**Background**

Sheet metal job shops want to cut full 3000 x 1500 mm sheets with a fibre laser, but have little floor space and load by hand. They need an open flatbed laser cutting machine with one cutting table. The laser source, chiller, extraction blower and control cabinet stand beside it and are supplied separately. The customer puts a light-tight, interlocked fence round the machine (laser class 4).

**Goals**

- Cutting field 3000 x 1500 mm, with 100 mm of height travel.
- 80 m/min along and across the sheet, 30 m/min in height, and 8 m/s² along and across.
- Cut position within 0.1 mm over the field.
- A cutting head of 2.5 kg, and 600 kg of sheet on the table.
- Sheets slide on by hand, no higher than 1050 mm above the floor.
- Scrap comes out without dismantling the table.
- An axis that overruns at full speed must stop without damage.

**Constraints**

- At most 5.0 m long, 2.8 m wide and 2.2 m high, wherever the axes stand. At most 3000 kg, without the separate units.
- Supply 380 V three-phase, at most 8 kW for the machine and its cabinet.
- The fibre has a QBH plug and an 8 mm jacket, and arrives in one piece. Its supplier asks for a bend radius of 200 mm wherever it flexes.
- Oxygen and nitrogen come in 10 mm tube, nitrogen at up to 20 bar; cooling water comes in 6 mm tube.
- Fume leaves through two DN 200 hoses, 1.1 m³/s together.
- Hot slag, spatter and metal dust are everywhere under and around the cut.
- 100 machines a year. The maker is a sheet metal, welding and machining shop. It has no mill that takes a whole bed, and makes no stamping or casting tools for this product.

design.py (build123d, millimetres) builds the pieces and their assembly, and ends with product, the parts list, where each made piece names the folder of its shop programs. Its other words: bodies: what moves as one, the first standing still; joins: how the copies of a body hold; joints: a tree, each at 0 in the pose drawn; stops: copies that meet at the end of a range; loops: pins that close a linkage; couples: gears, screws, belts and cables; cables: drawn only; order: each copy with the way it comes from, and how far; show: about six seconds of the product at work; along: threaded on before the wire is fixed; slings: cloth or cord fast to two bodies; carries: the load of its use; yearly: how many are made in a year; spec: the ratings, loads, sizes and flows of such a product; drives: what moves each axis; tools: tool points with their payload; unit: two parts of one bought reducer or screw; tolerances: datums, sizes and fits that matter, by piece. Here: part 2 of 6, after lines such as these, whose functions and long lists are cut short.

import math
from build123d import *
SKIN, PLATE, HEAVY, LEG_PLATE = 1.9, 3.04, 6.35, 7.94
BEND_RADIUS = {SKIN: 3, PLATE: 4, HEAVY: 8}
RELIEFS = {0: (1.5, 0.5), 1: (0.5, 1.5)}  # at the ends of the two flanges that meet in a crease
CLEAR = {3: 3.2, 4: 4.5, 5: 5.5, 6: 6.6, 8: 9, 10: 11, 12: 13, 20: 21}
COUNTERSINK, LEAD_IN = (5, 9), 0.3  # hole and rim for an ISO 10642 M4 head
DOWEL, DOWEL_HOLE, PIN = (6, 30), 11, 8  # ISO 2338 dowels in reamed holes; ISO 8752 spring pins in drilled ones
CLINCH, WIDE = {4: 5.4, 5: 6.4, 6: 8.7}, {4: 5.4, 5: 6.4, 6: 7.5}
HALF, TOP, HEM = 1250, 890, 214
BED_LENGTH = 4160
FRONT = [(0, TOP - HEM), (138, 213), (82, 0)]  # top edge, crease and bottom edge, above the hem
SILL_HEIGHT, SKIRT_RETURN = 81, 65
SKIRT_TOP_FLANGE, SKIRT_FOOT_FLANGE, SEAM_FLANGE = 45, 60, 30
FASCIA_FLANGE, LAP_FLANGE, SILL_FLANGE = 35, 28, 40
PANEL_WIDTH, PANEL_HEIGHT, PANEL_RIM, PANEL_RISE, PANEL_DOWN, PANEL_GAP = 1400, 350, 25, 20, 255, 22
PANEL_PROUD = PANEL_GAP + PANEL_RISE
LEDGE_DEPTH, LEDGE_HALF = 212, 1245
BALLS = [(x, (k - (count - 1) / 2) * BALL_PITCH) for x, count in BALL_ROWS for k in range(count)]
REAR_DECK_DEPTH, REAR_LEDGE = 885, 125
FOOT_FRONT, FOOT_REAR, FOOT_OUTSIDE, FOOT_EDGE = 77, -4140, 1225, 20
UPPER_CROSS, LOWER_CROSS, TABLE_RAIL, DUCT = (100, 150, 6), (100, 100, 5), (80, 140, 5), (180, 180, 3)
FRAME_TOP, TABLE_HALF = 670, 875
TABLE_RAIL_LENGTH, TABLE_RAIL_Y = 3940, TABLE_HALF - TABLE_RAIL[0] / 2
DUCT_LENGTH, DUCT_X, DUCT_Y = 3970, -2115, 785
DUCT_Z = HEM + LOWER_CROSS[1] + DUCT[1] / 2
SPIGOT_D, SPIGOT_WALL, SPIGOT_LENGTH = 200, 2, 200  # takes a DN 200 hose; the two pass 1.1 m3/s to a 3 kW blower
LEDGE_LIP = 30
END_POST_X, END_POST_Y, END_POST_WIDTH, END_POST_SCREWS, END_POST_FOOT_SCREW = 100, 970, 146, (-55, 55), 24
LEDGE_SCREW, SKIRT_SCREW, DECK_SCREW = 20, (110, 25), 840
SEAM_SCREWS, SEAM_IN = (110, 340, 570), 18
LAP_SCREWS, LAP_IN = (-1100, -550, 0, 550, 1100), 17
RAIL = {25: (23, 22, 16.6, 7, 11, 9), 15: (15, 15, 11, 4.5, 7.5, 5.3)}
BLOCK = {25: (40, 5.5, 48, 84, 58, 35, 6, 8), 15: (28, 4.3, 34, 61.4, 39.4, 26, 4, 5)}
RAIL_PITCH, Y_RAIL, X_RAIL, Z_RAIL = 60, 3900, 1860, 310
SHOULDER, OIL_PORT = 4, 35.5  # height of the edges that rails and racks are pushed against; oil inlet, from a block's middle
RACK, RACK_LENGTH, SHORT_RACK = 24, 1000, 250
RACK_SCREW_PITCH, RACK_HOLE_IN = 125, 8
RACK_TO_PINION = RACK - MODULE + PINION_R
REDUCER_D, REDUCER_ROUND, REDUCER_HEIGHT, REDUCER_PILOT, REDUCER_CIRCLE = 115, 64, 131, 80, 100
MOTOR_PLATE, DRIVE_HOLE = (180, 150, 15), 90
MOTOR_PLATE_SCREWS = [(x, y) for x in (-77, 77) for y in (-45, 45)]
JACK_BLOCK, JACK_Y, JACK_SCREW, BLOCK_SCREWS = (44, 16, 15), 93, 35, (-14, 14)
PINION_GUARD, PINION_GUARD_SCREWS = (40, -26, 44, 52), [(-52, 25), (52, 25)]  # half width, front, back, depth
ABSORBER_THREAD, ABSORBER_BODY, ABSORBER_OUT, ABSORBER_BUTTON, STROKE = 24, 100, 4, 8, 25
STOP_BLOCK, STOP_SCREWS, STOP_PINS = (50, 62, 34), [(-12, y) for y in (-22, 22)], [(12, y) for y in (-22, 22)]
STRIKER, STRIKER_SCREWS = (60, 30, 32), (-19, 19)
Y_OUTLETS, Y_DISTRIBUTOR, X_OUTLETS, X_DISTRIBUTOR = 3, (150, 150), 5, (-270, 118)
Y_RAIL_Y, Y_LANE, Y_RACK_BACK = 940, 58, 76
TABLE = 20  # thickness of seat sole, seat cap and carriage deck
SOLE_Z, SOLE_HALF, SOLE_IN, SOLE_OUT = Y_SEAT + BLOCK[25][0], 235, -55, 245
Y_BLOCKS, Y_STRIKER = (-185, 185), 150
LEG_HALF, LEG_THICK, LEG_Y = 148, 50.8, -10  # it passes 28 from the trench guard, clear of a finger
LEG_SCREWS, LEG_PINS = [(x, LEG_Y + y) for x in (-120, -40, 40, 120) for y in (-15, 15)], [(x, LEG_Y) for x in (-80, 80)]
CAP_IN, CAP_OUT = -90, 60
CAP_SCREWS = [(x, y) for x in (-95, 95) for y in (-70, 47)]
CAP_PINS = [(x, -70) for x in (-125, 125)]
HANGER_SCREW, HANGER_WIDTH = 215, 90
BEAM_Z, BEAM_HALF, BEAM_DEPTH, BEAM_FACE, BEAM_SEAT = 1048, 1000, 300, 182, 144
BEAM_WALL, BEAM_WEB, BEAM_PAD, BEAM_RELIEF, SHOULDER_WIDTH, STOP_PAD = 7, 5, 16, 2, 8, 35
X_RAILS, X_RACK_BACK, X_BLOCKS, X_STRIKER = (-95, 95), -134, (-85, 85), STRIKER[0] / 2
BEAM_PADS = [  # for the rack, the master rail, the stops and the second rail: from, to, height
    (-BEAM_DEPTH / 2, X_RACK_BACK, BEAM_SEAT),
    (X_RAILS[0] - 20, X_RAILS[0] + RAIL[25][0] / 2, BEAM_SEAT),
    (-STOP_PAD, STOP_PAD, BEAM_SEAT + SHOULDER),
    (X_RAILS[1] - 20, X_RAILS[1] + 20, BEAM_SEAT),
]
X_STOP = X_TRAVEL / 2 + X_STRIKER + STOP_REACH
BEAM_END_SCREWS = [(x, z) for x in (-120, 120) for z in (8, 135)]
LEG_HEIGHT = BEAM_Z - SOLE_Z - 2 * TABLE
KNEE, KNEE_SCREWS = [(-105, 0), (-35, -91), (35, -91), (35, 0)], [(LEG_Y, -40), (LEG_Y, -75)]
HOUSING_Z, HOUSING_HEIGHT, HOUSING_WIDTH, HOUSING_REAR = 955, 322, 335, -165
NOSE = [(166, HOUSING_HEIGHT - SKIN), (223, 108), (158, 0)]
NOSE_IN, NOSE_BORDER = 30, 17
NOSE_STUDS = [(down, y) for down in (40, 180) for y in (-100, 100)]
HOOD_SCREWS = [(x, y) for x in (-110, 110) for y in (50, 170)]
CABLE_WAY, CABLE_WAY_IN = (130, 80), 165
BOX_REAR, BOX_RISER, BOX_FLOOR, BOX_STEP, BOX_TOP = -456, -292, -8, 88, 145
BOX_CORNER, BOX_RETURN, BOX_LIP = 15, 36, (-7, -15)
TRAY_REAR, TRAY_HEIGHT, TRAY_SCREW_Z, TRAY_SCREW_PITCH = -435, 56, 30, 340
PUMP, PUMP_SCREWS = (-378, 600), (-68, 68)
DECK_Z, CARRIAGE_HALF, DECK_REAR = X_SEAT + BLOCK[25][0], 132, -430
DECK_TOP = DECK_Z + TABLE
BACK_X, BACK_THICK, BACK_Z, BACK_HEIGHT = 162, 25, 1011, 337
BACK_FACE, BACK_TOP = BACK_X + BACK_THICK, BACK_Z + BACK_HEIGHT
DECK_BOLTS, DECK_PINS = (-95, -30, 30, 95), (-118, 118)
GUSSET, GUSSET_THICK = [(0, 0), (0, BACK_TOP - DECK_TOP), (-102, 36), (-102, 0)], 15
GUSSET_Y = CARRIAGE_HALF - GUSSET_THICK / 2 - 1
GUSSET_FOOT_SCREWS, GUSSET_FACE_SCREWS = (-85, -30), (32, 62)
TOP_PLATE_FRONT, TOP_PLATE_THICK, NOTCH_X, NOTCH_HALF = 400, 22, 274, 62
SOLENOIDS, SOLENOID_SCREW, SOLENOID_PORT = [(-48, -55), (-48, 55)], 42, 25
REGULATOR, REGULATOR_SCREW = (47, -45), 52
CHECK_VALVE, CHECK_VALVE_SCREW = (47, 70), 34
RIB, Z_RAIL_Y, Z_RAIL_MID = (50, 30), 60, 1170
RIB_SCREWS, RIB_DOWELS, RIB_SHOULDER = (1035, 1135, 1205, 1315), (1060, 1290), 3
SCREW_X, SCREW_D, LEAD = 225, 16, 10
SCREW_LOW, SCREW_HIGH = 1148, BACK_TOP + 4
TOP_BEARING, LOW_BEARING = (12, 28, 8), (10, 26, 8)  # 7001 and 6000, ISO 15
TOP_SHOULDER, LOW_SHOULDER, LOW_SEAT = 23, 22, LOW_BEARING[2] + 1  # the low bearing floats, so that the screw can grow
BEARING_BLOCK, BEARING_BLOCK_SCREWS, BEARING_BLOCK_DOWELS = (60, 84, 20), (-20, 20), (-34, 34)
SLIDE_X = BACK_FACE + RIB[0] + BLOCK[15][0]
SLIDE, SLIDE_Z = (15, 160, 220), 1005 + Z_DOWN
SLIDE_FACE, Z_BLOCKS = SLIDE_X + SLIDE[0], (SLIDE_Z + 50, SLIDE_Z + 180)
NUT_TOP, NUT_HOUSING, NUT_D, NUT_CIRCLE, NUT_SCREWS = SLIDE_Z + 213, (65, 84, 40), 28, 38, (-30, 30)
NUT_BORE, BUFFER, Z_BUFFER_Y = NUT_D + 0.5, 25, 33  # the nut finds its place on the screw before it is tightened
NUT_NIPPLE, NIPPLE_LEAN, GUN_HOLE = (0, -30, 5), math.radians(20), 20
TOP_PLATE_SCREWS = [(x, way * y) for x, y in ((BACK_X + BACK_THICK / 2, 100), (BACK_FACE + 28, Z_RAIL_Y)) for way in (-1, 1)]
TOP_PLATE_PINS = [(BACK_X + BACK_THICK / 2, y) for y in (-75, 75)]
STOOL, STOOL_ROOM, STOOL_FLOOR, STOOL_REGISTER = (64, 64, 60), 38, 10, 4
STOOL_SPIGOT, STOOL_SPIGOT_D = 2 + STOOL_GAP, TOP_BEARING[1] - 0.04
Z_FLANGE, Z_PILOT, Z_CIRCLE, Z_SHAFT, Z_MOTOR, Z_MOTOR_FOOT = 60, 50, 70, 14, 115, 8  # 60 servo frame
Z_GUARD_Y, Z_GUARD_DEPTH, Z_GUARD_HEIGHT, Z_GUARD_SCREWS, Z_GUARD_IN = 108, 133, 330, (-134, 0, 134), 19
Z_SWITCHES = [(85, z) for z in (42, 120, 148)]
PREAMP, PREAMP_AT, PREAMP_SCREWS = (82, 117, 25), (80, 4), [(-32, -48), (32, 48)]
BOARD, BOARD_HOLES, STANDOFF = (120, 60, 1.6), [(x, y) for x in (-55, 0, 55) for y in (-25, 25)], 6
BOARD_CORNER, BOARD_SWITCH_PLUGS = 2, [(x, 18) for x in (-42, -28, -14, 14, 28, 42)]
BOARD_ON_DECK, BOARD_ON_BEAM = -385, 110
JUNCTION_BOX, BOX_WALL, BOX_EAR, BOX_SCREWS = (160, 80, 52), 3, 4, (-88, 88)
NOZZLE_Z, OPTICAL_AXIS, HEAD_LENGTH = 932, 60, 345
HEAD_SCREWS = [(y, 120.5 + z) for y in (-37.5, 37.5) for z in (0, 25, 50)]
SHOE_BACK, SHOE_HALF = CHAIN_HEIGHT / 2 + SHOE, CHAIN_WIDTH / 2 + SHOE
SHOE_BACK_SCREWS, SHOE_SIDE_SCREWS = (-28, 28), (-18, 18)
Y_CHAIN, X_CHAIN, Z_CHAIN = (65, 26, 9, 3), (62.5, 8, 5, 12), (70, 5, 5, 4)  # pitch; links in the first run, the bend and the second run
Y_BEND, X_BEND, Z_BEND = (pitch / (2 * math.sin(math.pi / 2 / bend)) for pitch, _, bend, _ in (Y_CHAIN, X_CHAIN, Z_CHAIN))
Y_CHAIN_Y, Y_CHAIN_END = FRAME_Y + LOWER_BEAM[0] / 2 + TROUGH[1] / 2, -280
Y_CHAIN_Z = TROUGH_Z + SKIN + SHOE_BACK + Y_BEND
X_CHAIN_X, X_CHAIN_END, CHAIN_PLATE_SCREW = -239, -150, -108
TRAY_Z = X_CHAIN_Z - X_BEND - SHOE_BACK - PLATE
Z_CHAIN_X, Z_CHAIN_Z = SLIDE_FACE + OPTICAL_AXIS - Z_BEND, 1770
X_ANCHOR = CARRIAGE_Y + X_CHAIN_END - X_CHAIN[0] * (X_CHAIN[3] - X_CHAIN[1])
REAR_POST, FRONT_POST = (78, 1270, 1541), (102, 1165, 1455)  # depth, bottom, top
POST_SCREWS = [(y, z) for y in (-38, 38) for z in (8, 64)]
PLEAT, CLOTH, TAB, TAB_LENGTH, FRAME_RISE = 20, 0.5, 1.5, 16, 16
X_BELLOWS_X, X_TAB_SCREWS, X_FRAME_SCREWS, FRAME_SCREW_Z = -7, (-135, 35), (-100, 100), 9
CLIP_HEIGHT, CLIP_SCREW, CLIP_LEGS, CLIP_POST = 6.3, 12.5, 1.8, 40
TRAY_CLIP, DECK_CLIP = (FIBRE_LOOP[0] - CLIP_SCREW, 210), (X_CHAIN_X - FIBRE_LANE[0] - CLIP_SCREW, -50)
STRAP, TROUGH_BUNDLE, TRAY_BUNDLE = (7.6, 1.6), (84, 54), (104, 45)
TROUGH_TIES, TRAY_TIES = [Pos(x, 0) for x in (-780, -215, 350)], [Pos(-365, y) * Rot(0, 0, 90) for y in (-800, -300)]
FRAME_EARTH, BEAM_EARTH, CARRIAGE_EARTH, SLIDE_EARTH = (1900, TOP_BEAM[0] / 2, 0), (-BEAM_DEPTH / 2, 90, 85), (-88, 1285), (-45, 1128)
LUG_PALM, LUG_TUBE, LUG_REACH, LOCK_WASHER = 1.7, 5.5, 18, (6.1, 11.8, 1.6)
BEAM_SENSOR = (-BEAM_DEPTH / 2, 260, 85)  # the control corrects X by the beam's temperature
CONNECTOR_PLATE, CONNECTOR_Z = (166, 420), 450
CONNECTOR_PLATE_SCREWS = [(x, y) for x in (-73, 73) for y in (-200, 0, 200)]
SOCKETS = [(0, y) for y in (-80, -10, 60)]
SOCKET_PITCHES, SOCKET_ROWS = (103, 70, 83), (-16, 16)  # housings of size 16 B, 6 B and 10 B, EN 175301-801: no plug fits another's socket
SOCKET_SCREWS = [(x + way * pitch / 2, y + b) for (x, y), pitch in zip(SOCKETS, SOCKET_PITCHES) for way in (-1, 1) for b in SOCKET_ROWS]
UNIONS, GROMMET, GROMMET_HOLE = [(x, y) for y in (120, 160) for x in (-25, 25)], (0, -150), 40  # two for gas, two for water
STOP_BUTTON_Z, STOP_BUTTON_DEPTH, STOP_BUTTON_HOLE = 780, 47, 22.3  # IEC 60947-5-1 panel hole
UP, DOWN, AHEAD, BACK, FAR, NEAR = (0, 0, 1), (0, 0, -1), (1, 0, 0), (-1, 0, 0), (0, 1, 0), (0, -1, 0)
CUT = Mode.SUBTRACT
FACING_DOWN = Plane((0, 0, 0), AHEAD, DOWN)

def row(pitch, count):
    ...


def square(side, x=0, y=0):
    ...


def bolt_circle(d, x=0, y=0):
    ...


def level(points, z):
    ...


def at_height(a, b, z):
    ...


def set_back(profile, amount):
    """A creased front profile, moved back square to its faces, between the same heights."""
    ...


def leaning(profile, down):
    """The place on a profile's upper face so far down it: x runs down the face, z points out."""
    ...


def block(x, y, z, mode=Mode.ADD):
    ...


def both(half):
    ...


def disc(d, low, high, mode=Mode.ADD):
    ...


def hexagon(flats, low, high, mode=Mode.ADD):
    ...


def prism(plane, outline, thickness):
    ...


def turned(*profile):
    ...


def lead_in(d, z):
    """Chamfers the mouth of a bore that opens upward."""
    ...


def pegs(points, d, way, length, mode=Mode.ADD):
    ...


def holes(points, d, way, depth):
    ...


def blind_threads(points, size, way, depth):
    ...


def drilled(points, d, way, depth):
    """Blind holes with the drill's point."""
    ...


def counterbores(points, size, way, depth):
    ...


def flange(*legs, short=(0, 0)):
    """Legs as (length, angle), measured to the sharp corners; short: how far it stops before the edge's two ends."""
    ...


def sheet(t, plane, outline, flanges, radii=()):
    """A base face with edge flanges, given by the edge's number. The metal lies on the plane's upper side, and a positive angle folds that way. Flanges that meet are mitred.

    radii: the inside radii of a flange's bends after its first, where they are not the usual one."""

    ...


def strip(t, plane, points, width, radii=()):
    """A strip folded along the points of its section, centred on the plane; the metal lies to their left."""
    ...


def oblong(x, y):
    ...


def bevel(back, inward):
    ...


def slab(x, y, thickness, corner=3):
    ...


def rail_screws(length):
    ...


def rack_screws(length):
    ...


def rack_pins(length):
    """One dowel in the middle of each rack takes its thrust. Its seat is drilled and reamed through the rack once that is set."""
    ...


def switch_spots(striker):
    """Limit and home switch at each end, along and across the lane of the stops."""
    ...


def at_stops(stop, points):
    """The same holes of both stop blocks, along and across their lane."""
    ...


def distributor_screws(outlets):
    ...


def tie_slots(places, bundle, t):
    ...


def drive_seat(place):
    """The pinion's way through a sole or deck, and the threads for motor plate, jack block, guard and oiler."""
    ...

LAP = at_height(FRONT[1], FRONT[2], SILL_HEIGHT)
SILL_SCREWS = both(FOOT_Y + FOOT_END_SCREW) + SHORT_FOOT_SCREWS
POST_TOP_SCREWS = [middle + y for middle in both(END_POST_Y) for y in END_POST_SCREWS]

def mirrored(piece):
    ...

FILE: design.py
def make_sill():
    with BuildPart() as sill:
        strip(SKIN, Plane.XZ, [(FRONT[2][0] - SILL_FLANGE, 0), FRONT[2], LAP, (LAP[0] - LAP_FLANGE, LAP[1])], 2 * (HALF - SKIRT_RETURN))
        holes([(LAP[0] - LAP_IN, y, LAP[1]) for y in LAP_SCREWS], CLINCH[5], DOWN, SKIN)
        holes([(FOOT_FRONT - FOOT_EDGE, y, 0) for y in SILL_SCREWS], CLINCH[6], UP, SKIN)
    return sill.part


def make_raised_panel():
    with BuildPart() as panel:
        sheet(SKIN, FACING_DOWN, oblong(both(PANEL_HEIGHT / 2), both(PANEL_WIDTH / 2)), {k: flange(bevel(PANEL_RIM, PANEL_RISE)) for k in range(4)})
    return panel.part


def make_panel_bracket():
    side = [(50, PANEL_PROUD - SKIN), (30, PANEL_PROUD - SKIN), (30, SKIN)]
    with BuildPart() as bracket:
        strip(SKIN, Plane.YZ, side + [(-y, z) for y, z in side[::-1]], 40)
        disc(CLINCH[5], 0, SKIN, CUT)
    return bracket.part


def ledge_screws(way):
    """Where a ledge is screwed to the end posts and the skirts, from the bed's end."""
    return [(way * LEDGE_SCREW, y) for y in POST_TOP_SCREWS] + [(way * SKIRT_SCREW[0], y) for y in both(HALF - SKIRT_SCREW[1])]


def make_front_ledge():
    lip_half = TABLE_HALF - TABLE_RAIL[0] - 5
    with BuildPart() as ledge:
        sheet(PLATE, FACING_DOWN, oblong((-LEDGE_DEPTH, 0), both(LEDGE_HALF)), {3: flange((LEDGE_LIP + PLATE, 90), short=(LEDGE_HALF - lip_half,) * 2)})
        holes(level(BALLS, 0), CLEAR[8], DOWN, PLATE)
        with Locations(*ledge_screws(-1)):
            CounterSinkHole(COUNTERSINK[0] / 2, COUNTERSINK[1] / 2, PLATE, 90)
    return ledge.part


REAR_DECK_SCREWS = ledge_screws(1) + [(DECK_SCREW, y) for y in both(TABLE_RAIL_Y)]


def make_rear_deck():
    side = [(REAR_DECK_DEPTH, TABLE_HALF), (REAR_LEDGE, TABLE_HALF), (REAR_LEDGE, LEDGE_HALF), (0, LEDGE_HALF)]
    with BuildPart() as deck:
        sheet(SKIN, FACING_DOWN, side + [(x, -y) for x, y in side[::-1]], {7: flange((LEDGE_LIP + SKIN, 90), short=(TABLE_RAIL[0] + 5,) * 2)})
        holes(level(REAR_DECK_SCREWS, 0), WIDE[4], DOWN, SKIN)
    return deck.part


def make_rear_cover():
    short = (SKIRT_FOOT_FLANGE,) * 2
    flanges = {0: flange((56, 90), short=short), 2: flange((FASCIA_FLANGE + SKIN, 90), short=short)}
    with BuildPart() as cover:
        sheet(SKIN, Plane.YZ.offset(-SKIN), oblong(both(LEDGE_HALF), (0, TOP - HEM)), flanges)
        holes([(BED_LENGTH + FOOT_REAR + FOOT_EDGE, y, 0) for y in SILL_SCREWS], CLINCH[6], UP, SKIN)
        holes([(LEDGE_SCREW, y, TOP - HEM) for y in POST_TOP_SCREWS], WIDE[6], DOWN, SKIN)
        holes([(0, y, z) for y in both(HALF - SEAM_IN) for z in SEAM_SCREWS], WIDE[5], BACK, SKIN)
        holes([(0, y, DUCT_Z - HEM) for y in both(DUCT_Y)], SPIGOT_D + 8, BACK, SKIN)
        holes([(0, 0, STOP_BUTTON_Z - HEM)], STOP_BUTTON_HOLE, BACK, SKIN)
        holes([(0, y - Y_CHAIN_Y, CONNECTOR_Z - HEM + z) for y, z in CONNECTOR_PLATE_SCREWS], CLINCH[5], BACK, SKIN)
        with BuildSketch(Plane.YZ):
            with Locations((-Y_CHAIN_Y, CONNECTOR_Z - HEM)):
                RectangleRounded(CONNECTOR_PLATE[0] - 44, CONNECTOR_PLATE[1] - 44, 8)
        extrude(amount=-SKIN, mode=CUT)
    return cover.part


def make_connector_plate():
    with BuildPart() as plate:
        with BuildSketch():
            RectangleRounded(*CONNECTOR_PLATE, 5)
            for place, pitch in zip(SOCKETS, SOCKET_PITCHES):
                with Locations(place):
                    RectangleRounded(pitch - 17, 35, 3, mode=CUT)
        extrude(amount=PLATE)
        holes(level(SOCKET_SCREWS, 0), CLINCH[4], UP, PLATE)
        holes(level(UNIONS[:2], 0), CLEAR[20], UP, PLATE)
        holes(level(UNIONS[2:], 0), CLEAR[12], UP, PLATE)
        holes(level([GROMMET], 0), GROMMET_HOLE, UP, PLATE)
        holes(level(CONNECTOR_PLATE_SCREWS, 0), WIDE[5], UP, PLATE)
    return plate.part


END_POST_HEIGHT, Y_FRAME_Z = TOP - SKIN - FRAME_TOP, SOLE_Z + TABLE + FRAME_SCREW_Z - FRAME_TOP


def make_end_post():  # carries a ledge and the fixed end of a Y bellows
    height = END_POST_HEIGHT
    with BuildPart() as post:
        strip(PLATE, Plane.XZ, [(END_POST_X - 8, height), (0, height), (0, 0), (40, 0)], END_POST_WIDTH)
        holes([(END_POST_FOOT_SCREW, y, 0) for y in END_POST_SCREWS], CLEAR[8], UP, PLATE)
        with BuildSketch(Plane.XY.offset(height)):  # for the driver, and for a ball transfer's nut
            with Locations(*[(END_POST_FOOT_SCREW + 15, y) for y in END_POST_SCREWS]):
                SlotOverall(46, 22)
        extrude(amount=-PLATE, mode=CUT)
        holes([(END_POST_X - LEDGE_SCREW, y, height) for y in END_POST_SCREWS], CLINCH[4], DOWN, PLATE)
        holes([(0, y, Y_FRAME_Z) for y in END_POST_SCREWS], CLINCH[5], AHEAD, PLATE)
    return post.part


# ---------------------------------------------------------------- gantry

Y_DRIVE = Pos(0, Y_RACK_BACK + RACK_TO_PINION)
X_DRIVE = Pos(X_RACK_BACK - RACK_TO_PINION, 0) * Rot(0, 0, 90)
Y_BLOCK_SCREWS = [p for x in Y_BLOCKS for p in square(BLOCK[25][5], x)]
Y_TAB_SCREWS = [(x, END_POST_Y - Y_RAIL_Y + y) for x in both(SOLE_HALF - TAB_LENGTH / 2) for y in END_POST_SCREWS]
Y_STRIKER_SPOTS = [(x, Y_LANE) for x in both(Y_STRIKER - STRIKER[0] / 2)]
Y_OIL_PORTS = [(x, 0) for x in both(Y_BLOCKS[1] + OIL_PORT)]


def make_seat_sole():
    with BuildPart() as sole:
        slab(both(SOLE_HALF), (SOLE_IN, SOLE_OUT), TABLE)
        drive_seat(Y_DRIVE)
        counterbores(level(Y_BLOCK_SCREWS, TABLE), 6, DOWN, TABLE)
        holes([(x + along, y, 0) for x, y in Y_STRIKER_SPOTS for along in STRIKER_SCREWS], 8, UP, TABLE)
        counterbores(level(LEG_SCREWS, 0), 8, UP, TABLE)
        holes(level(LEG_PINS + Y_STRIKER_SPOTS, 0), PIN, UP, TABLE)
        holes(level(Y_OIL_PORTS, 0), 6, UP, TABLE)
        holes([(Y_DISTRIBUTOR[0], Y_DISTRIBUTOR[1] + y, 0) for y in distributor_screws(Y_OUTLETS)], 5, UP, TABLE)
        holes([(x, Y_LANE + y, 0) for x, y in switch_spots(Y_STRIKER)], 12, UP, TABLE)
        holes(level(Y_TAB_SCREWS, 0), 5, UP, TABLE)
        holes([(x, Y_CHAIN_Y - Y_RAIL_Y + y, 0) for x in both(HANGER_SCREW) for y in SHOE_BACK_SCREWS], 6, UP, TABLE)
    return sole.part


def make_seat_leg():
    with BuildPart() as leg:
        block(both(LEG_HALF), (LEG_Y - LEG_THICK / 2, LEG_Y + LEG_THICK / 2), (0, LEG_HEIGHT))
        for z, way in ((0, UP), (LEG_HEIGHT, DOWN)):
            blind_threads(level(LEG_SCREWS, z), 8, way, 22)
            drilled(level(LEG_PINS, z), PIN, way, 22)
        for x, way in zip(both(LEG_HALF), (AHEAD, BACK)):
            blind_threads([(x, y, LEG_HEIGHT + TABLE + z) for y, z in KNEE_SCREWS], 5, way, 11)
    return leg.part


def make_seat_cap():
    with BuildPart() as cap:
        slab(both(LEG_HALF), (CAP_IN, CAP_OUT), TABLE)
        holes(level(CAP_SCREWS, 0), CLEAR[10], UP, TABLE)
        counterbores(level(LEG_SCREWS, TABLE), 8, DOWN, TABLE)
        holes(level(CAP_PINS + LEG_PINS, 0), PIN, UP, TABLE)
    return cap.part


def make_knee_cover():
    with BuildPart() as cover:
        prism(Plane.YZ.offset(-SKIN / 2), KNEE, SKIN)
        holes([(-SKIN / 2, y, z) for y, z in KNEE_SCREWS], CLEAR[5], AHEAD, SKIN)
    return cover.part


def beam_section(stock=0):
    """The extrusion: a box with crossed webs, a lip that hides the rails, four pads and two shoulders. These and the underside carry stock for milling.

    Until it is milled, the shoulder of the rack is as high as the lip, so that the beam can lie upside down on the two."""
    half, roof, seat = BEAM_DEPTH / 2, BEAM_SEAT - BEAM_RELIEF, BEAM_SEAT + stock
    rack, rail, middle, front = BEAM_PADS
    outside = [(-half, -stock), (half, -stock), (half, BEAM_FACE + stock), (half - BEAM_WEB, BEAM_FACE + stock), (half - BEAM_WEB, roof)]
    for low, high, top in (front, middle):
        outside += [(high, roof), (high, top + stock), (low, top + stock), (low, roof)]
    for (low, high, _), top in ((rail, seat + SHOULDER), (rack, BEAM_FACE + stock if stock else seat + SHOULDER)):
        outside += [(high + SHOULDER_WIDTH, roof), (high + SHOULDER_WIDTH, top), (high - stock, top), (high - stock, seat), (low, seat)]
        outside += [(low, roof)] * (low > -half)
    inner, pad, ceiling, foot_of_web = half - BEAM_WALL, 78, BEAM_SEAT - BEAM_PAD, 62
    room = [(-inner, BEAM_PAD), (-pad, BEAM_PAD), (8 - pad, BEAM_WALL), (pad - 8, BEAM_WALL), (pad, BEAM_PAD), (inner, BEAM_PAD)]
    boss = [(STOP_PAD + 3, roof - BEAM_WALL), (STOP_PAD, middle[2] - BEAM_PAD)]
    room += [(inner, ceiling), (pad, ceiling), (pad - 8, roof - BEAM_WALL), *boss, *[(-x, z) for x, z in boss[::-1]], (8 - pad, roof - BEAM_WALL), (-pad, ceiling)]
    room += [(X_RACK_BACK + 6, ceiling), (X_RACK_BACK, ceiling - 8), (-inner, ceiling - 8)]
    with BuildSketch() as section:
        Polygon(*outside, align=None)
        Polygon(*room, align=None, mode=CUT)
        rise = roof - BEAM_WALL
        with Locations((0, roof / 2)):
            for way in (-1, 1):
                Rectangle(math.hypot(2 * foot_of_web, rise), BEAM_WEB, rotation=way * math.degrees(math.atan2(rise, 2 * foot_of_web)))
    return section.sketch


BEAM_RACK_PINS = [(X_RACK_BACK - RACK_HOLE_IN, y - RACK_LENGTH, BEAM_SEAT) for y in rack_pins(2 * RACK_LENGTH)]
BEAM_STOP_PINS = [(x, y, BEAM_SEAT + SHOULDER) for y, x in at_stops(X_STOP, STOP_PINS)]
BEAM_CAP_PINS = [(x, side, 0) for x, y in CAP_PINS for side in both(Y_RAIL_Y + y)]


def make_gantry_beam():
    rack = X_RACK_BACK - RACK_HOLE_IN
    section = Plane.XZ * beam_section()
    with BuildPart() as beam:
        extrude(section, BEAM_HALF, both=True)
        holes([(x, y, BEAM_SEAT) for x in X_RAILS for y in rail_screws(X_RAIL)], 6, DOWN, BEAM_PAD)
        holes([(x, y, BEAM_SEAT + SHOULDER) for y, x in at_stops(X_STOP, STOP_SCREWS)], 8, DOWN, BEAM_PAD)
        holes(BEAM_STOP_PINS, PIN, DOWN, BEAM_PAD)
        blind_threads([(rack, y - RACK_LENGTH, BEAM_SEAT) for y in rack_screws(2 * RACK_LENGTH)], 6, DOWN, 15)
        drilled(BEAM_RACK_PINS, DOWEL[0], DOWN, 16)
        holes([(x, side, 0) for x, y in CAP_SCREWS for side in both(Y_RAIL_Y + y)], 10, UP, BEAM_PAD)
        holes(BEAM_CAP_PINS, PIN, UP, BEAM_PAD)
        holes([(-BEAM_DEPTH / 2, y, TRAY_SCREW_Z) for y in row(TRAY_SCREW_PITCH, 6)] + [BEAM_EARTH, BEAM_SENSOR], 6, AHEAD, BEAM_WALL)
        for y, way in ((-BEAM_HALF, FAR), (BEAM_HALF, NEAR)):
            blind_threads([(x, y, z) for x, z in BEAM_END_SCREWS], 6, way, 15)
    return beam.part


END_PLATE_HEIGHT, X_FRAME_Z = HOUSING_Z + HOUSING_HEIGHT - SKIN - BEAM_Z, DECK_TOP + FRAME_SCREW_Z - BEAM_Z


def make_beam_end_plate():
    with BuildPart() as plate:
        strip(PLATE, Plane.YZ, [(190, END_PLATE_HEIGHT), (0, END_PLATE_HEIGHT), (0, 0)], BEAM_DEPTH - 10)
        holes([(x, 0, z) for x, z in BEAM_END_SCREWS], CLEAR[6], FAR, PLATE)
        holes([(x, 0, X_FRAME_Z) for x in X_FRAME_SCREWS], CLINCH[5], FAR, PLATE)
        holes([(x, 0, BOARD_ON_BEAM) for x in BOX_SCREWS], CLINCH[5], FAR, PLATE)
        holes(level(HOOD_SCREWS, END_PLATE_HEIGHT), CLINCH[5], DOWN, PLATE)
    return plate.part


def cable_way(grown, x, mode, y=0):
    """The notch for a Y motor's cables. It is open below, so that the housing lifts off over them"""
    width, height = CABLE_WAY
    with BuildSketch(Plane.YZ.offset(x[0])) as notch:
        Rectangle(width + 2 * grown, height + grown, align=(Align.CENTER, Align.MIN))
        fillet(notch.vertices().group_by(Axis.Y)[-1], 15 + grown)
    extrude(Pos(0, y) * notch.sketch, x[1] - x[0], dir=AHEAD, mode=mode)


def make_far_housing_hood():
    outline = oblong((HOUSING_REAR, NOSE[0][0]), (0, HOUSING_WIDTH))
    with BuildPart() as hood:
        sheet(SKIN, FACING_DOWN.offset(-HOUSING_HEIGHT), outline, {3: flange((HOUSING_HEIGHT, 90))})
        holes([(x, BEAM_HALF + y - HALF, HOUSING_HEIGHT) for x, y in HOOD_SCREWS], WIDE[5], DOWN, SKIN)
        cable_way(0, (HOUSING_REAR, HOUSING_REAR + SKIN), CUT, -CABLE_WAY_IN)
    return hood.part


def make_near_housing_hood():
    return mirrored(make_far_housing_hood())


def make_far_housing_side():
    rear, top = HOUSING_REAR + SKIN, NOSE[0][1]
    outline = [*NOSE, (rear, 0), (rear, top - BEND_RADIUS[SKIN]), (rear + BEND_RADIUS[SKIN], top)]
    with BuildPart() as side:
        sheet(SKIN, Plane.XZ, outline, {k: flange((NOSE_IN, 90), short=RELIEFS.get(k, (0, 0))) for k in range(3)})
    return side.part


def make_near_housing_side():
    return mirrored(make_far_housing_side())


def make_housing_front():
    face = leaning(NOSE, 0)
    with BuildPart() as front:
        strip(SKIN, Plane.XZ, NOSE[::-1], HOUSING_WIDTH - NOSE_IN)
        holes([(face * Pos(*p)).position for p in NOSE_STUDS], 8.2, -Plane(face).z_dir, SKIN)
    return front.part


def make_housing_panel():
    top, crease, low = set_back(NOSE, -SKIN)
    with BuildPart() as panel:
        strip(SKIN, Plane.XZ, [at_height(crease, low, NOSE_BORDER), crease, top], HOUSING_WIDTH - NOSE_IN)
    return panel.part


def make_housing_cheek():
    with BuildPart() as cheek:
        prism(Plane.XZ.offset(-SKIN / 2), [*set_back(NOSE, SKIN + 0.3), (BEAM_DEPTH / 2 + 1, 0), (BEAM_DEPTH / 2 + 1, NOSE[0][1])], SKIN)
    return cheek.part


def make_cable_box_lid():
    section = [(HOUSING_REAR, BOX_STEP), (BOX_RISER, BOX_STEP), (BOX_RISER, BOX_TOP), (BOX_REAR, BOX_TOP), (BOX_REAR, BOX_FLOOR), (BOX_REAR + BOX_RETURN, BOX_FLOOR)]
    with BuildPart() as lid:
        strip(SKIN, Plane.XZ, section, HOUSING_WIDTH - SKIN, [BEND_RADIUS[SKIN], BOX_CORNER - SKIN, BOX_CORNER - SKIN])
    return lid.part


RISER_X = (BOX_REAR + BOX_RISER) / 2


def make_cable_box_side():  # its lip runs on under the housing. The box is open below, where the cables rise
    lip = [(BOX_RISER, BOX_FLOOR), (BOX_RISER, BOX_LIP[1]), BOX_LIP, (BOX_LIP[0], 0), (HOUSING_REAR, 0)]
    outline = [(BOX_REAR, BOX_FLOOR), *lip, (HOUSING_REAR, BOX_STEP), (BOX_RISER, BOX_STEP), (BOX_RISER, BOX_TOP), (BOX_REAR, BOX_TOP)]
    with BuildPart() as side:
        sheet(SKIN, Plane((0, 0, 0), AHEAD, FAR), [(x, -z) for x, z in outline], {2: flange((NOSE_IN, 90))})
        fillet(side.edges().filter_by(Axis.Y).group_by(Axis.X)[0], BOX_CORNER)
    return side.part


def make_cable_tray():
    front = -BEAM_DEPTH / 2
    with BuildPart() as tray:
        strip(PLATE, Plane.XZ, [(TRAY_REAR, TRAY_HEIGHT), (TRAY_REAR, 0), (front, 0), (front, TRAY_HEIGHT)], 2 * (HALF - HOUSING_WIDTH) - 4)
        holes([(front, y, BEAM_Z + TRAY_SCREW_Z - TRAY_Z) for y in row(TRAY_SCREW_PITCH, 6)], 7, BACK, PLATE)
        holes([(X_CHAIN_X + x, X_ANCHOR, 0) for x in SHOE_BACK_SCREWS], CLEAR[5], UP, PLATE)
        holes([(PUMP[0], PUMP[1] + y, 0) for y in PUMP_SCREWS] + [(*TRAY_CLIP, 0)], CLINCH[5], UP, PLATE)
        tie_slots(TRAY_TIES, TRAY_BUNDLE, PLATE)
    return tray.part


def make_y_chain_hanger():
    drop = Y_CHAIN_Z + Y_BEND + SHOE_BACK - SOLE_Z - TABLE
    with BuildPart() as hanger:
        strip(PLATE, Plane.XZ, [(Y_CHAIN_END - 25, drop), (-SOLE_HALF - 5, drop), (-SOLE_HALF - 5, 0), (15 - HANGER_SCREW, 0)], HANGER_WIDTH)
        holes([(-HANGER_SCREW, y, 0) for y in SHOE_BACK_SCREWS], CLEAR[6], UP, PLATE)
        holes([(Y_CHAIN_END, y, drop) for y in SHOE_BACK_SCREWS], CLEAR[5], UP, PLATE)
    return hanger.part


def make_motor_plate():
    length, width, thickness = MOTOR_PLATE
    with BuildPart() as plate:
        with BuildSketch():
            RectangleRounded(length, width, 6)
            Circle(REDUCER_PILOT / 2, mode=CUT)
            with Locations(*MOTOR_PLATE_SCREWS):  # slots set the mesh
                SlotOverall(15, CLEAR[8], rotation=90, mode=CUT)
        extrude(amount=thickness)
        lead_in(REDUCER_PILOT, thickness)
        counterbores(level(bolt_circle(REDUCER_CIRCLE), 0), 8, UP, thickness)
    return plate.part


def make_jack_block():
    length, width, height = JACK_BLOCK
    with BuildPart() as jack:
        slab(both(length / 2), both(width / 2), height, 2)
        holes([(x, 0, 0) for x in BLOCK_SCREWS], CLEAR[6], UP, height)
        holes([(0, width / 2, height / 2)], 6, NEAR, width)
    return jack.part


def make_pinion_guard():
    half, front, back, depth = PINION_GUARD
    side = flange((depth - SKIN, 90), (22, -90))
    with BuildPart() as guard:
        sheet(SKIN, Plane.XY.offset(-depth), oblong(both(half), (front, back)), {1: side, 2: flange((depth - 2, 90)), 3: side})
        holes(level(PINION_GUARD_SCREWS, 0), CLEAR[5], DOWN, SKIN)
    return guard.part


def make_stop_block():
    length, width, height = STOP_BLOCK
    with BuildPart() as stop:
        slab(both(length / 2), both(width / 2), height, 2)
        counterbores(level(STOP_SCREWS, height), 8, DOWN, height)
        holes(level(STOP_PINS, 0), PIN, UP, height)
        holes([(-length / 2, 0, height / 2)], ABSORBER_THREAD, AHEAD, length)
    return stop.part


def make_striker():
    length, width, height = STRIKER
    with BuildPart() as striker:
        slab(both(length / 2), both(width / 2), height, 2)
        counterbores([(x, 0, height) for x in STRIKER_SCREWS], 8, DOWN, height)
        disc(PIN, 0, height, CUT)
    return striker.part


# ---------------------------------------------------------------- carriage and Z unit

X_BLOCK_SCREWS = [p for x in X_RAILS for y in X_BLOCKS for p in square(BLOCK[25][5], x, y)]
Z_BLOCK_SCREWS = [p for y in both(Z_RAIL_Y) for z in Z_BLOCKS for p in square(BLOCK[15][5], y, z)]
DECK_TAB_SCREWS = [(x, y) for x in X_TAB_SCREWS for y in both(CARRIAGE_HALF - TAB_LENGTH / 2)]
VALVES = [(at, SOLENOID_SCREW) for at in SOLENOIDS] + [(REGULATOR, REGULATOR_SCREW), (CHECK_VALVE, CHECK_VALVE_SCREW)]
VALVE_SCREWS = [(x, y + side) for (x, y), spread in VALVES for side in both(spread)]
X_OIL_PORTS = [(x, y) for x in X_RAILS for y in both(X_BLOCKS[1] - OIL_PORT)]
Z_DOWELS = [(y, z) for y in both(Z_RAIL_Y) for z in RIB_DOWELS] + [(y, SCREW_LOW - BEARING_BLOCK[2] / 2) for y in BEARING_BLOCK_DOWELS]
DECK_EDGE_PINS = [(BACK_X, y, TABLE / 2) for y in DECK_PINS]
BACK_FACE_PINS, BACK_EDGE_PINS = [(0, y, DECK_Z + TABLE / 2 - BACK_Z) for y in DECK_PINS], [(x - BACK_X, y, BACK_HEIGHT) for x, y in TOP_PLATE_PINS]


def make_carriage_deck():
    with BuildPart() as deck:
        slab((DECK_REAR, BACK_X), both(CARRIAGE_HALF), TABLE, 2)
        drive_seat(X_DRIVE)
        counterbores(level(X_BLOCK_SCREWS, TABLE), 6, DOWN, TABLE)
        counterbores([(BACK_X + x, y, 0) for x in GUSSET_FOOT_SCREWS for y in both(GUSSET_Y)], 6, UP, TABLE)
        holes([(0, y, 0) for y in STRIKER_SCREWS], 8, UP, TABLE)
        disc(PIN, 0, TABLE, CUT)
        holes([(x, y, 0) for y, x in switch_spots(X_STRIKER)[:3]], 12, UP, TABLE)
        holes(level([*DECK_TAB_SCREWS, *VALVE_SCREWS, DECK_CLIP], 0), 5, UP, TABLE)
        holes([(BOARD_ON_DECK, y, 0) for y in BOX_SCREWS], 5, UP, TABLE)
        holes([(X_DISTRIBUTOR[0] + x, X_DISTRIBUTOR[1], 0) for x in distributor_screws(X_OUTLETS)], 5, UP, TABLE)
        holes(level(X_OIL_PORTS, 0), 6, UP, TABLE)
        holes([(X_CHAIN_X + x, CHAIN_PLATE_SCREW, 0) for x in SHOE_BACK_SCREWS], 6, UP, TABLE)
        blind_threads([(BACK_X, y, TABLE / 2) for y in DECK_BOLTS], 8, BACK, 17)
        drilled(DECK_EDGE_PINS, PIN, BACK, 17)
    return deck.part


def make_back_plate():
    with BuildPart() as plate:
        block((0, BACK_THICK), both(CARRIAGE_HALF), (0, BACK_HEIGHT))
        counterbores([(BACK_THICK, y, DECK_Z + TABLE / 2 - BACK_Z) for y in DECK_BOLTS], 8, BACK, BACK_THICK)
        counterbores([(BACK_THICK, y, DECK_TOP + z - BACK_Z) for y in both(GUSSET_Y) for z in GUSSET_FACE_SCREWS], 6, BACK, BACK_THICK)
        counterbores([(0, y, z - BACK_Z) for y in both(Z_RAIL_Y) for z in RIB_SCREWS], 6, AHEAD, BACK_THICK)
        counterbores([(0, y, SCREW_LOW - BEARING_BLOCK[2] / 2 - BACK_Z) for y in BEARING_BLOCK_SCREWS], 6, AHEAD, BACK_THICK)
        blind_threads([(0, y, REAR_POST[1] + z - BACK_Z) for y, z in POST_SCREWS], 5, AHEAD, 11)
        blind_threads([(0, CARRIAGE_EARTH[0], CARRIAGE_EARTH[1] - BACK_Z)], 6, AHEAD, 14)
        blind_threads([(BACK_THICK, y, BACK_HEIGHT / 2 + z) for y in both(Z_GUARD_Y - Z_GUARD_IN) for z in Z_GUARD_SCREWS], 5, BACK, 11)
        blind_threads([(x - BACK_X, y, BACK_HEIGHT) for x, y in TOP_PLATE_SCREWS[:2]], 8, DOWN, 20)
        holes([(BACK_THICK, y, z - BACK_Z) for y, z in Z_DOWELS], DOWEL[0], BACK, BACK_THICK)
        holes(BACK_FACE_PINS, PIN, AHEAD, BACK_THICK)
        drilled(BACK_EDGE_PINS, PIN, DOWN, 20)
    return plate.part


def make_gusset():
    with BuildPart() as gusset:
        prism(Plane.XZ.offset(-GUSSET_THICK / 2), GUSSET, GUSSET_THICK)
        blind_threads([(x, 0, 0) for x in GUSSET_FOOT_SCREWS], 6, UP, 14)
        blind_threads([(0, 0, z) for z in GUSSET_FACE_SCREWS], 6, BACK, 14)
    return gusset.part


def make_z_rib():
    depth, width = RIB
    with BuildPart() as rib:
        block((0, depth), both(width / 2), (0, BACK_HEIGHT))
        block((depth, depth + RIB_SHOULDER), (RAIL[15][0] / 2, width / 2), (0, BACK_HEIGHT))
        drilled([(0, 0, z - BACK_Z) for z in RIB_DOWELS], DOWEL[0], AHEAD, DOWEL_HOLE)
        blind_threads([(0, 0, z - BACK_Z) for z in RIB_SCREWS], 6, AHEAD, 14)
        blind_threads([(depth, 0, Z_RAIL_MID + z - BACK_Z) for z in rail_screws(Z_RAIL)], 4, BACK, 12)
        blind_threads([(TOP_PLATE_SCREWS[2][0] - BACK_FACE, 0, BACK_HEIGHT)], 8, DOWN, 20)
    return rib.part


def make_top_plate():
    with BuildPart() as plate:
        with BuildSketch():
            with Locations((BACK_X - SCREW_X, 0)):
                RectangleRounded(TOP_PLATE_FRONT - BACK_X, 2 * CARRIAGE_HALF, 2, align=(Align.MIN, Align.CENTER))
            with Locations((NOTCH_X - SCREW_X, 0)):
                RectangleRounded(TOP_PLATE_FRONT, 2 * NOTCH_HALF, 11, align=(Align.MIN, Align.CENTER), mode=CUT)
        extrude(amount=TOP_PLATE_THICK)
        disc(TOP_SHOULDER, 0, TOP_PLATE_THICK, CUT)
        disc(TOP_BEARING[1], SCREW_HIGH - BACK_TOP, TOP_PLATE_THICK, CUT)
        lead_in(TOP_BEARING[1], TOP_PLATE_THICK)
        counterbores([(x - SCREW_X, y, TOP_PLATE_THICK) for x, y in TOP_PLATE_SCREWS], 8, DOWN, TOP_PLATE_THICK)
        holes([(x - SCREW_X, y, 0) for x, y in TOP_PLATE_PINS], PIN, UP, TOP_PLATE_THICK)
        blind_threads(level(bolt_circle(Z_CIRCLE), TOP_PLATE_THICK), 5, DOWN, 14)
        blind_threads([(0, Z_BUFFER_Y, 0)], 4, UP, 12)
    return plate.part


def make_motor_stool():
    length, width, height = STOOL
    with BuildPart() as stool:
        slab(both(length / 2), both(width / 2), height)
        disc(STOOL_SPIGOT_D, -STOOL_SPIGOT, 0)  # clamps the bearings' outer rings
        chamfer(stool.edges().sort_by(Axis.Z)[0], LEAD_IN)
        disc(TOP_SHOULDER, -STOOL_SPIGOT, height, CUT)
        disc(STOOL_ROOM, STOOL_FLOOR, height, CUT)
        disc(Z_PILOT, height - STOOL_REGISTER, height, CUT)
        lead_in(Z_PILOT, height)
        holes(level(bolt_circle(Z_CIRCLE), 0), CLEAR[6], UP, height)
        with BuildSketch(Plane.XZ):  # window to the coupling's screws
            with Locations((0, 32)):
                RectangleRounded(30, 40, 7)
        extrude(amount=width, both=True, mode=CUT)
    return stool.part


def make_bearing_block():
    depth, width, height = BEARING_BLOCK
    rear = BACK_FACE - SCREW_X
    with BuildPart() as holder:
        slab((rear, rear + depth), both(width / 2), height, 2)
        disc(LOW_SHOULDER, 0, height, CUT)
        disc(LOW_BEARING[1], height - LOW_SEAT, height, CUT)
        lead_in(LOW_BEARING[1], height)
        blind_threads([(rear, y, height / 2) for y in BEARING_BLOCK_SCREWS], 6, AHEAD, 14)
        drilled([(rear, y, height / 2) for y in BEARING_BLOCK_DOWELS], DOWEL[0], AHEAD, DOWEL_HOLE)
        blind_threads([(0, Z_BUFFER_Y, height)], 4, DOWN, 12)
    return holder.part


def make_nut_housing():
    depth, width, height = NUT_HOUSING
    front = SLIDE_X - SCREW_X
    with BuildPart() as housing:
        slab((front - depth, front), both(width / 2), height, 2)
        disc(NUT_BORE, 0, height, CUT)
        lead_in(NUT_BORE, height)
        blind_threads(level(bolt_circle(NUT_CIRCLE), height), 5, DOWN, 12)
        blind_threads([(front, y, height / 2) for y in NUT_SCREWS], 6, BACK, 14)
    return housing.part

def make_z_slide():
    thickness, width, height = SLIDE
    with BuildPart() as slide:
        block((0, thickness), both(width / 2), (0, height))
        counterbores([(thickness, y, z - SLIDE_Z) for y, z in Z_BLOCK_SCREWS], 4, BACK, thickness)
        counterbores([(thickness, y, NUT_TOP - NUT_HOUSING[2] / 2 - SLIDE_Z) for y in NUT_SCREWS], 6, BACK, thickness)
        holes([(0, y, NOZZLE_Z + z - SLIDE_Z) for y, z in HEAD_SCREWS], 5, AHEAD, thickness)
        holes([(0, y, FRONT_POST[1] + z - SLIDE_Z) for y, z in POST_SCREWS], 5, AHEAD, thickness)
        holes([(0, SLIDE_EARTH[0], SLIDE_EARTH[1] - SLIDE_Z)], 6, AHEAD, thickness)
    return slide.part


def z_guard_blank(way):
    """An angle beside the Z rails, with its outer face on y = 0; way: the side that it stands on."""
    section = [(Z_GUARD_DEPTH, 0), (0, 0), (0, -way * 30)]
    strip(PLATE, Plane.XY, section[::way], Z_GUARD_HEIGHT)
    holes([(0, -way * Z_GUARD_IN, z) for z in Z_GUARD_SCREWS], CLEAR[5], AHEAD, PLATE)


def make_near_z_guard():
    with BuildPart() as guard:
        z_guard_blank(-1)
        holes([(PREAMP_AT[0] + x, 0, PREAMP_AT[1] + z) for x, z in PREAMP_SCREWS], CLINCH[4], FAR, PLATE)
    return guard.part


def make_far_z_guard():
    with BuildPart() as guard:
        z_guard_blank(1)
        holes([(x, 0, z) for x, z in Z_SWITCHES], CLEAR[12], NEAR, PLATE)
    return guard.part


def chain_post(size, links):
    depth, low, high = size
    half = SHOE_HALF + PLATE
    with BuildPart() as post:
        strip(PLATE, Plane.XY.offset((high - low) / 2), [(depth, half), (0, half), (0, -half), (depth, -half)], high - low)
        holes([(0, y, z) for y, z in POST_SCREWS], CLEAR[5], AHEAD, PLATE)
        reach = OPTICAL_AXIS if size == FRONT_POST else BACK_X - Z_CHAIN_X + Z_BEND
        holes([(reach, -half, Z_CHAIN_Z - links * Z_CHAIN[0] + z - low) for z in SHOE_SIDE_SCREWS], CLEAR[5], FAR, 2 * half)
    return post.part


def make_rear_chain_post():
    return chain_post(REAR_POST, Z_CHAIN[3])


def make_front_chain_post():
    gun = NUT_TOP + NUT_NIPPLE[2] + (SLIDE_FACE - SCREW_X) * math.tan(NIPPLE_LEAN)
    with BuildPart() as post:
        add(chain_post(FRONT_POST, Z_CHAIN[1]))
        holes([(0, NUT_NIPPLE[1], gun - FRONT_POST[1])], GUN_HOLE, AHEAD, PLATE)  # the grease gun's way to the ball nut
    return post.part


def make_x_chain_plate():
    with BuildPart() as plate:
        slab(both(SHOE_HALF), (-60, CHAIN_PLATE_SCREW + 12 - X_CHAIN_END), PLATE, 5)
        holes([(x, 0, 0) for x in SHOE_BACK_SCREWS], CLEAR[5], UP, PLATE)
        holes([(x, CHAIN_PLATE_SCREW - X_CHAIN_END, 0) for x in SHOE_BACK_SCREWS], CLEAR[6], UP, PLATE)
    return plate.part


def make_junction_board():
    with BuildPart() as board:
        slab(both(BOARD[0] / 2), both(BOARD[1] / 2), BOARD[2], BOARD_CORNER)
        holes(level(BOARD_HOLES, 0), CLEAR[3], UP, BOARD[2])
    return board.part


# ---------------------------------------------------------------- bought: fasteners


def make_cap_screw(size, length):  # ISO 4762
    head, key = {3: (5.5, 2.5), 4: (7, 3), 5: (8.5, 4), 6: (10, 5), 8: (13, 6), 10: (16, 8)}[size]
    with BuildPart() as screw:
        disc(size, -length, 0)
        disc(head, 0, size)
        hexagon(key, 0.45 * size, size, CUT)
    return screw.part


def make_button_screw(size, length):  # ISO 7380
    head, height, key = {4: (7.6, 2.2, 2.5), 5: (9.5, 2.75, 3), 6: (10.5, 3.3, 4), 8: (14, 4.4, 5)}[size]
    with BuildPart() as screw:
        turned((0, -length), (size / 2, -length), (size / 2, 0), (head / 2, 0), (0.45 * head, 0.45 * height), (0.25 * head, height), (0, height))
        hexagon(key, 0.4 * height, height, CUT)
    return screw.part


def make_jack_screw():  # ISO 4017, M6, threaded to the head
    with BuildPart() as screw:
        disc(6, -JACK_SCREW, 0)
        hexagon(10, 0, 4)
    return screw.part


def make_countersunk_screw(length):  # ISO 10642, M4
    with BuildPart() as screw:
        turned((0, -length), (2, -length), (2, -2.48), (4.48, 0), (0, 0))
        hexagon(2.5, -1.5, 0, CUT)
    return screw.part


def make_nut(size, panel=False):  # ISO 4032, or a thin panel nut
    flats, height = ({12: (17, 4), 20: (24, 5)} if panel else {6: (10, 5.2), 8: (13, 6.8), 20: (30, 18)})[size]
    with BuildPart() as nut:
        hexagon(flats, 0, height)
        disc(size, 0, height, CUT)
    return nut.part


def make_ring(bore, outside, height):
    with BuildPart() as ring:
        disc(outside, 0, height)
        disc(bore, 0, height, CUT)
    return ring.part


def make_clinch_nut(size):
    body, height = {4: (7.9, 2), 5: (8.7, 2), 6: (11, 4)}[size]
    with BuildPart() as nut:
        disc(body, 0, height)
        disc(CLINCH[size], -0.9, 0)
        disc(size, -0.9, height, CUT)
    return nut.part


def make_dowel(d, length):  # ISO 2338
    with BuildPart() as pin:
        disc(d, 0, length)
        chamfer(pin.edges().filter_by(GeomType.CIRCLE), 0.6)
    return pin.part


def make_spring_pin(d, length):  # ISO 8752, as it sits in its hole
    with BuildPart() as pin:
        turned((d / 2 - 1.5, 0), (d / 2 - 0.75, 0), (d / 2, -1.8), (d / 2, 1.8 - length), (d / 2 - 0.75, -length), (d / 2 - 1.5, -length))
        block((0, d), both(0.5), (-length, 0), CUT)
    return pin.part


def make_earth_lug():
    with BuildPart() as lug:
        disc(10, 0, LUG_PALM)
        prism(Plane.XY, [(0, -5), (5, -5), (11, -1), (11, 1), (5, 5), (0, 5)], LUG_PALM)
        pegs([(LUG_REACH, 0, LUG_TUBE / 2 + 0.1)], LUG_TUBE, BACK, 9)
        holes([(LUG_REACH, 0, LUG_TUBE / 2 + 0.1)], 3.8, BACK, 8)
        disc(6.4, 0, LUG_PALM, CUT)
    return lug.part


def make_cable_tie(bundle):
    """Closed round a bundle and the strip of sheet that it lies on."""
    with BuildSketch() as inside:
        Rectangle(*bundle, align=(Align.CENTER, Align.MIN))
        fillet(inside.vertices().group_by(Axis.Y)[-1], 6)
    with BuildPart() as tie:
        with BuildSketch(Plane.YZ):
            offset(inside.sketch, STRAP[1])
            add(inside.sketch, mode=CUT)
        extrude(amount=STRAP[0] / 2, both=True)
        block(both(6), both(5.9), (bundle[1], bundle[1] + 7.6))
    return tie.part


def make_edge_trim():
    with BuildPart() as trim:
        cable_way(5, (-1.2, SKIN + 1.2), Mode.ADD)
        cable_way(5, (0, SKIN), CUT)
        cable_way(0, (0, SKIN), Mode.ADD)
        cable_way(-2, (-1.2, SKIN + 1.2), CUT)
    return trim.part


def make_weld_stud(length):  # ISO 13918 PT, M6
    with BuildPart() as stud:
        disc(7.5, 0, 1)
        disc(6, 1, length)
    return stud.part


def make_clip_post():
    with BuildPart() as post:
        hexagon(8, 0, CLIP_POST)
        disc(5, -8, 0)
        disc(5, CLIP_POST - 10, CLIP_POST, CUT)
    return post.part


P_CLIP_D = 8  # diameter of the cable, pipe or hose that it holds
P_CLIP_W = 12  # width of the steel band
P_CLIP_T = 0.8  # thickness of the band
P_CLIP_LINER = 1.5  # thickness of the rubber under the band
P_CLIP_BEND = 1.5  # inner radius of the upper leg's bend
P_CLIP_HOLE = 5.3  # screw hole
P_CLIP_HX = 12.5  # from the bundle's axis to the screw
P_CLIP_END = 18.5  # from the bundle's axis to the legs' end
P_CLIP_RUN = 4.7  # straight rubber on the lower leg
P_CLIP_ARC = 281  # how far the rubber goes round the loop
P_CLIP_WIDE = 14.4  # width over the rubber


def make_p_clip_band():
    r, b = P_CLIP_D / 2 + P_CLIP_LINER + P_CLIP_T / 2, P_CLIP_BEND + P_CLIP_T / 2  # to the middle of the band: the loop, the upper leg's bend
    zl, zu = r + P_CLIP_T / 2, 1.5 * P_CLIP_T + 0.2
    fall = math.asin((zl - zu - b) / (r + b))
    xb = (r + b) * math.cos(fall)
    deg = math.degrees(fall)
    with BuildPart() as band:
        with BuildLine(Plane.XZ) as path:
            Line((P_CLIP_END, P_CLIP_T / 2), (0, P_CLIP_T / 2))
            CenterArc((0, zl), r, -90, -270 - deg)
            CenterArc((xb, zu + b), b, 180 - deg, 90 + deg)
            Line((xb, zu), (P_CLIP_END, zu))
        with BuildSketch(Plane(origin=(P_CLIP_END, 0, P_CLIP_T / 2), x_dir=(0, 1, 0), z_dir=(-1, 0, 0))):
            Rectangle(P_CLIP_W, P_CLIP_T)
        sweep(path=path.line)
        with Locations((P_CLIP_HX, 0)):
            Cylinder(P_CLIP_HOLE / 2, 10, mode=Mode.SUBTRACT)
        fillet(band.edges().filter_by(Axis.Z).group_by(Axis.X)[-1], 0.4 * P_CLIP_W)  # the legs' rounded ends
    return band.part


def make_p_clip_liner():
    r = P_CLIP_D / 2 + P_CLIP_LINER  # the band's inside
    zl = r + P_CLIP_T
    with BuildPart() as liner:
        with BuildSketch(Plane.YZ) as channel:  # a channel that grips the band's edges
            with Locations((0, (P_CLIP_T + P_CLIP_LINER - 0.8) / 2)):
                Rectangle(P_CLIP_WIDE, P_CLIP_T + P_CLIP_LINER + 0.8)
            with Locations((0, P_CLIP_T / 2)):
                Rectangle(P_CLIP_W + 0.1, P_CLIP_T + 0.1, mode=Mode.SUBTRACT)
            with Locations((0, -0.5)):
                Rectangle(P_CLIP_W - 4, 1.2, mode=Mode.SUBTRACT)
        extrude(amount=P_CLIP_RUN)
        revolve(channel.sketch, axis=Axis((0, 0, zl), (0, 1, 0)), revolution_arc=P_CLIP_ARC)
        split(bisect_by=Plane.XY)  # the screw presses the lips flat on the face below
    return liner.part


# ---------------------------------------------------------------- bought: guides and drives


def rail_bar(size, length, play=0, mode=Mode.ADD):
    width, height, waist = RAIL[size][:3]
    wide, narrow = width / 2 + play, waist / 2 + play
    side = [(wide, 0), (wide, 0.45 * height), (narrow, 0.58 * height), (narrow, 0.68 * height), (wide, 0.8 * height), (wide, height + play)]
    with BuildSketch(Plane.YZ) as section:
        Polygon(*side, *[(-y, z) for y, z in side[::-1]], align=None)
    extrude(section.sketch, length / 2, both=True, mode=mode)


def make_rail(size, length):
    _, height, _, hole, head, sink = RAIL[size]
    with BuildPart() as rail:
        rail_bar(size, length)
        with Locations(*[(x, 0, height) for x in rail_screws(length)]):
            CounterBoreHole(hole / 2, head / 2, sink, height)
    return rail.part


def make_guide_block(size):
    top, gap, width, length, steel, pitch, thread, deep = BLOCK[size]
    with BuildPart() as runner:
        block(both(steel / 2), both(width / 2), (gap, top))
        block(both(length / 2), both(width / 2 - 0.7), (gap, top - 1.5))  # end caps with wipers
        rail_bar(size, length, 0.05, CUT)
        holes(level(square(pitch), top), thread, DOWN, deep)
        if size == 25:  # oil inlet on top, sealed to the table by an O-ring
            pegs([(OIL_PORT, 0, top)], 10, DOWN, 2)
            holes([(OIL_PORT, 0, top)], 3, DOWN, top)
        else:  # grease nipple
            pegs([(length / 2, 0, top - 7)], 6, AHEAD, 6)
    return runner.part
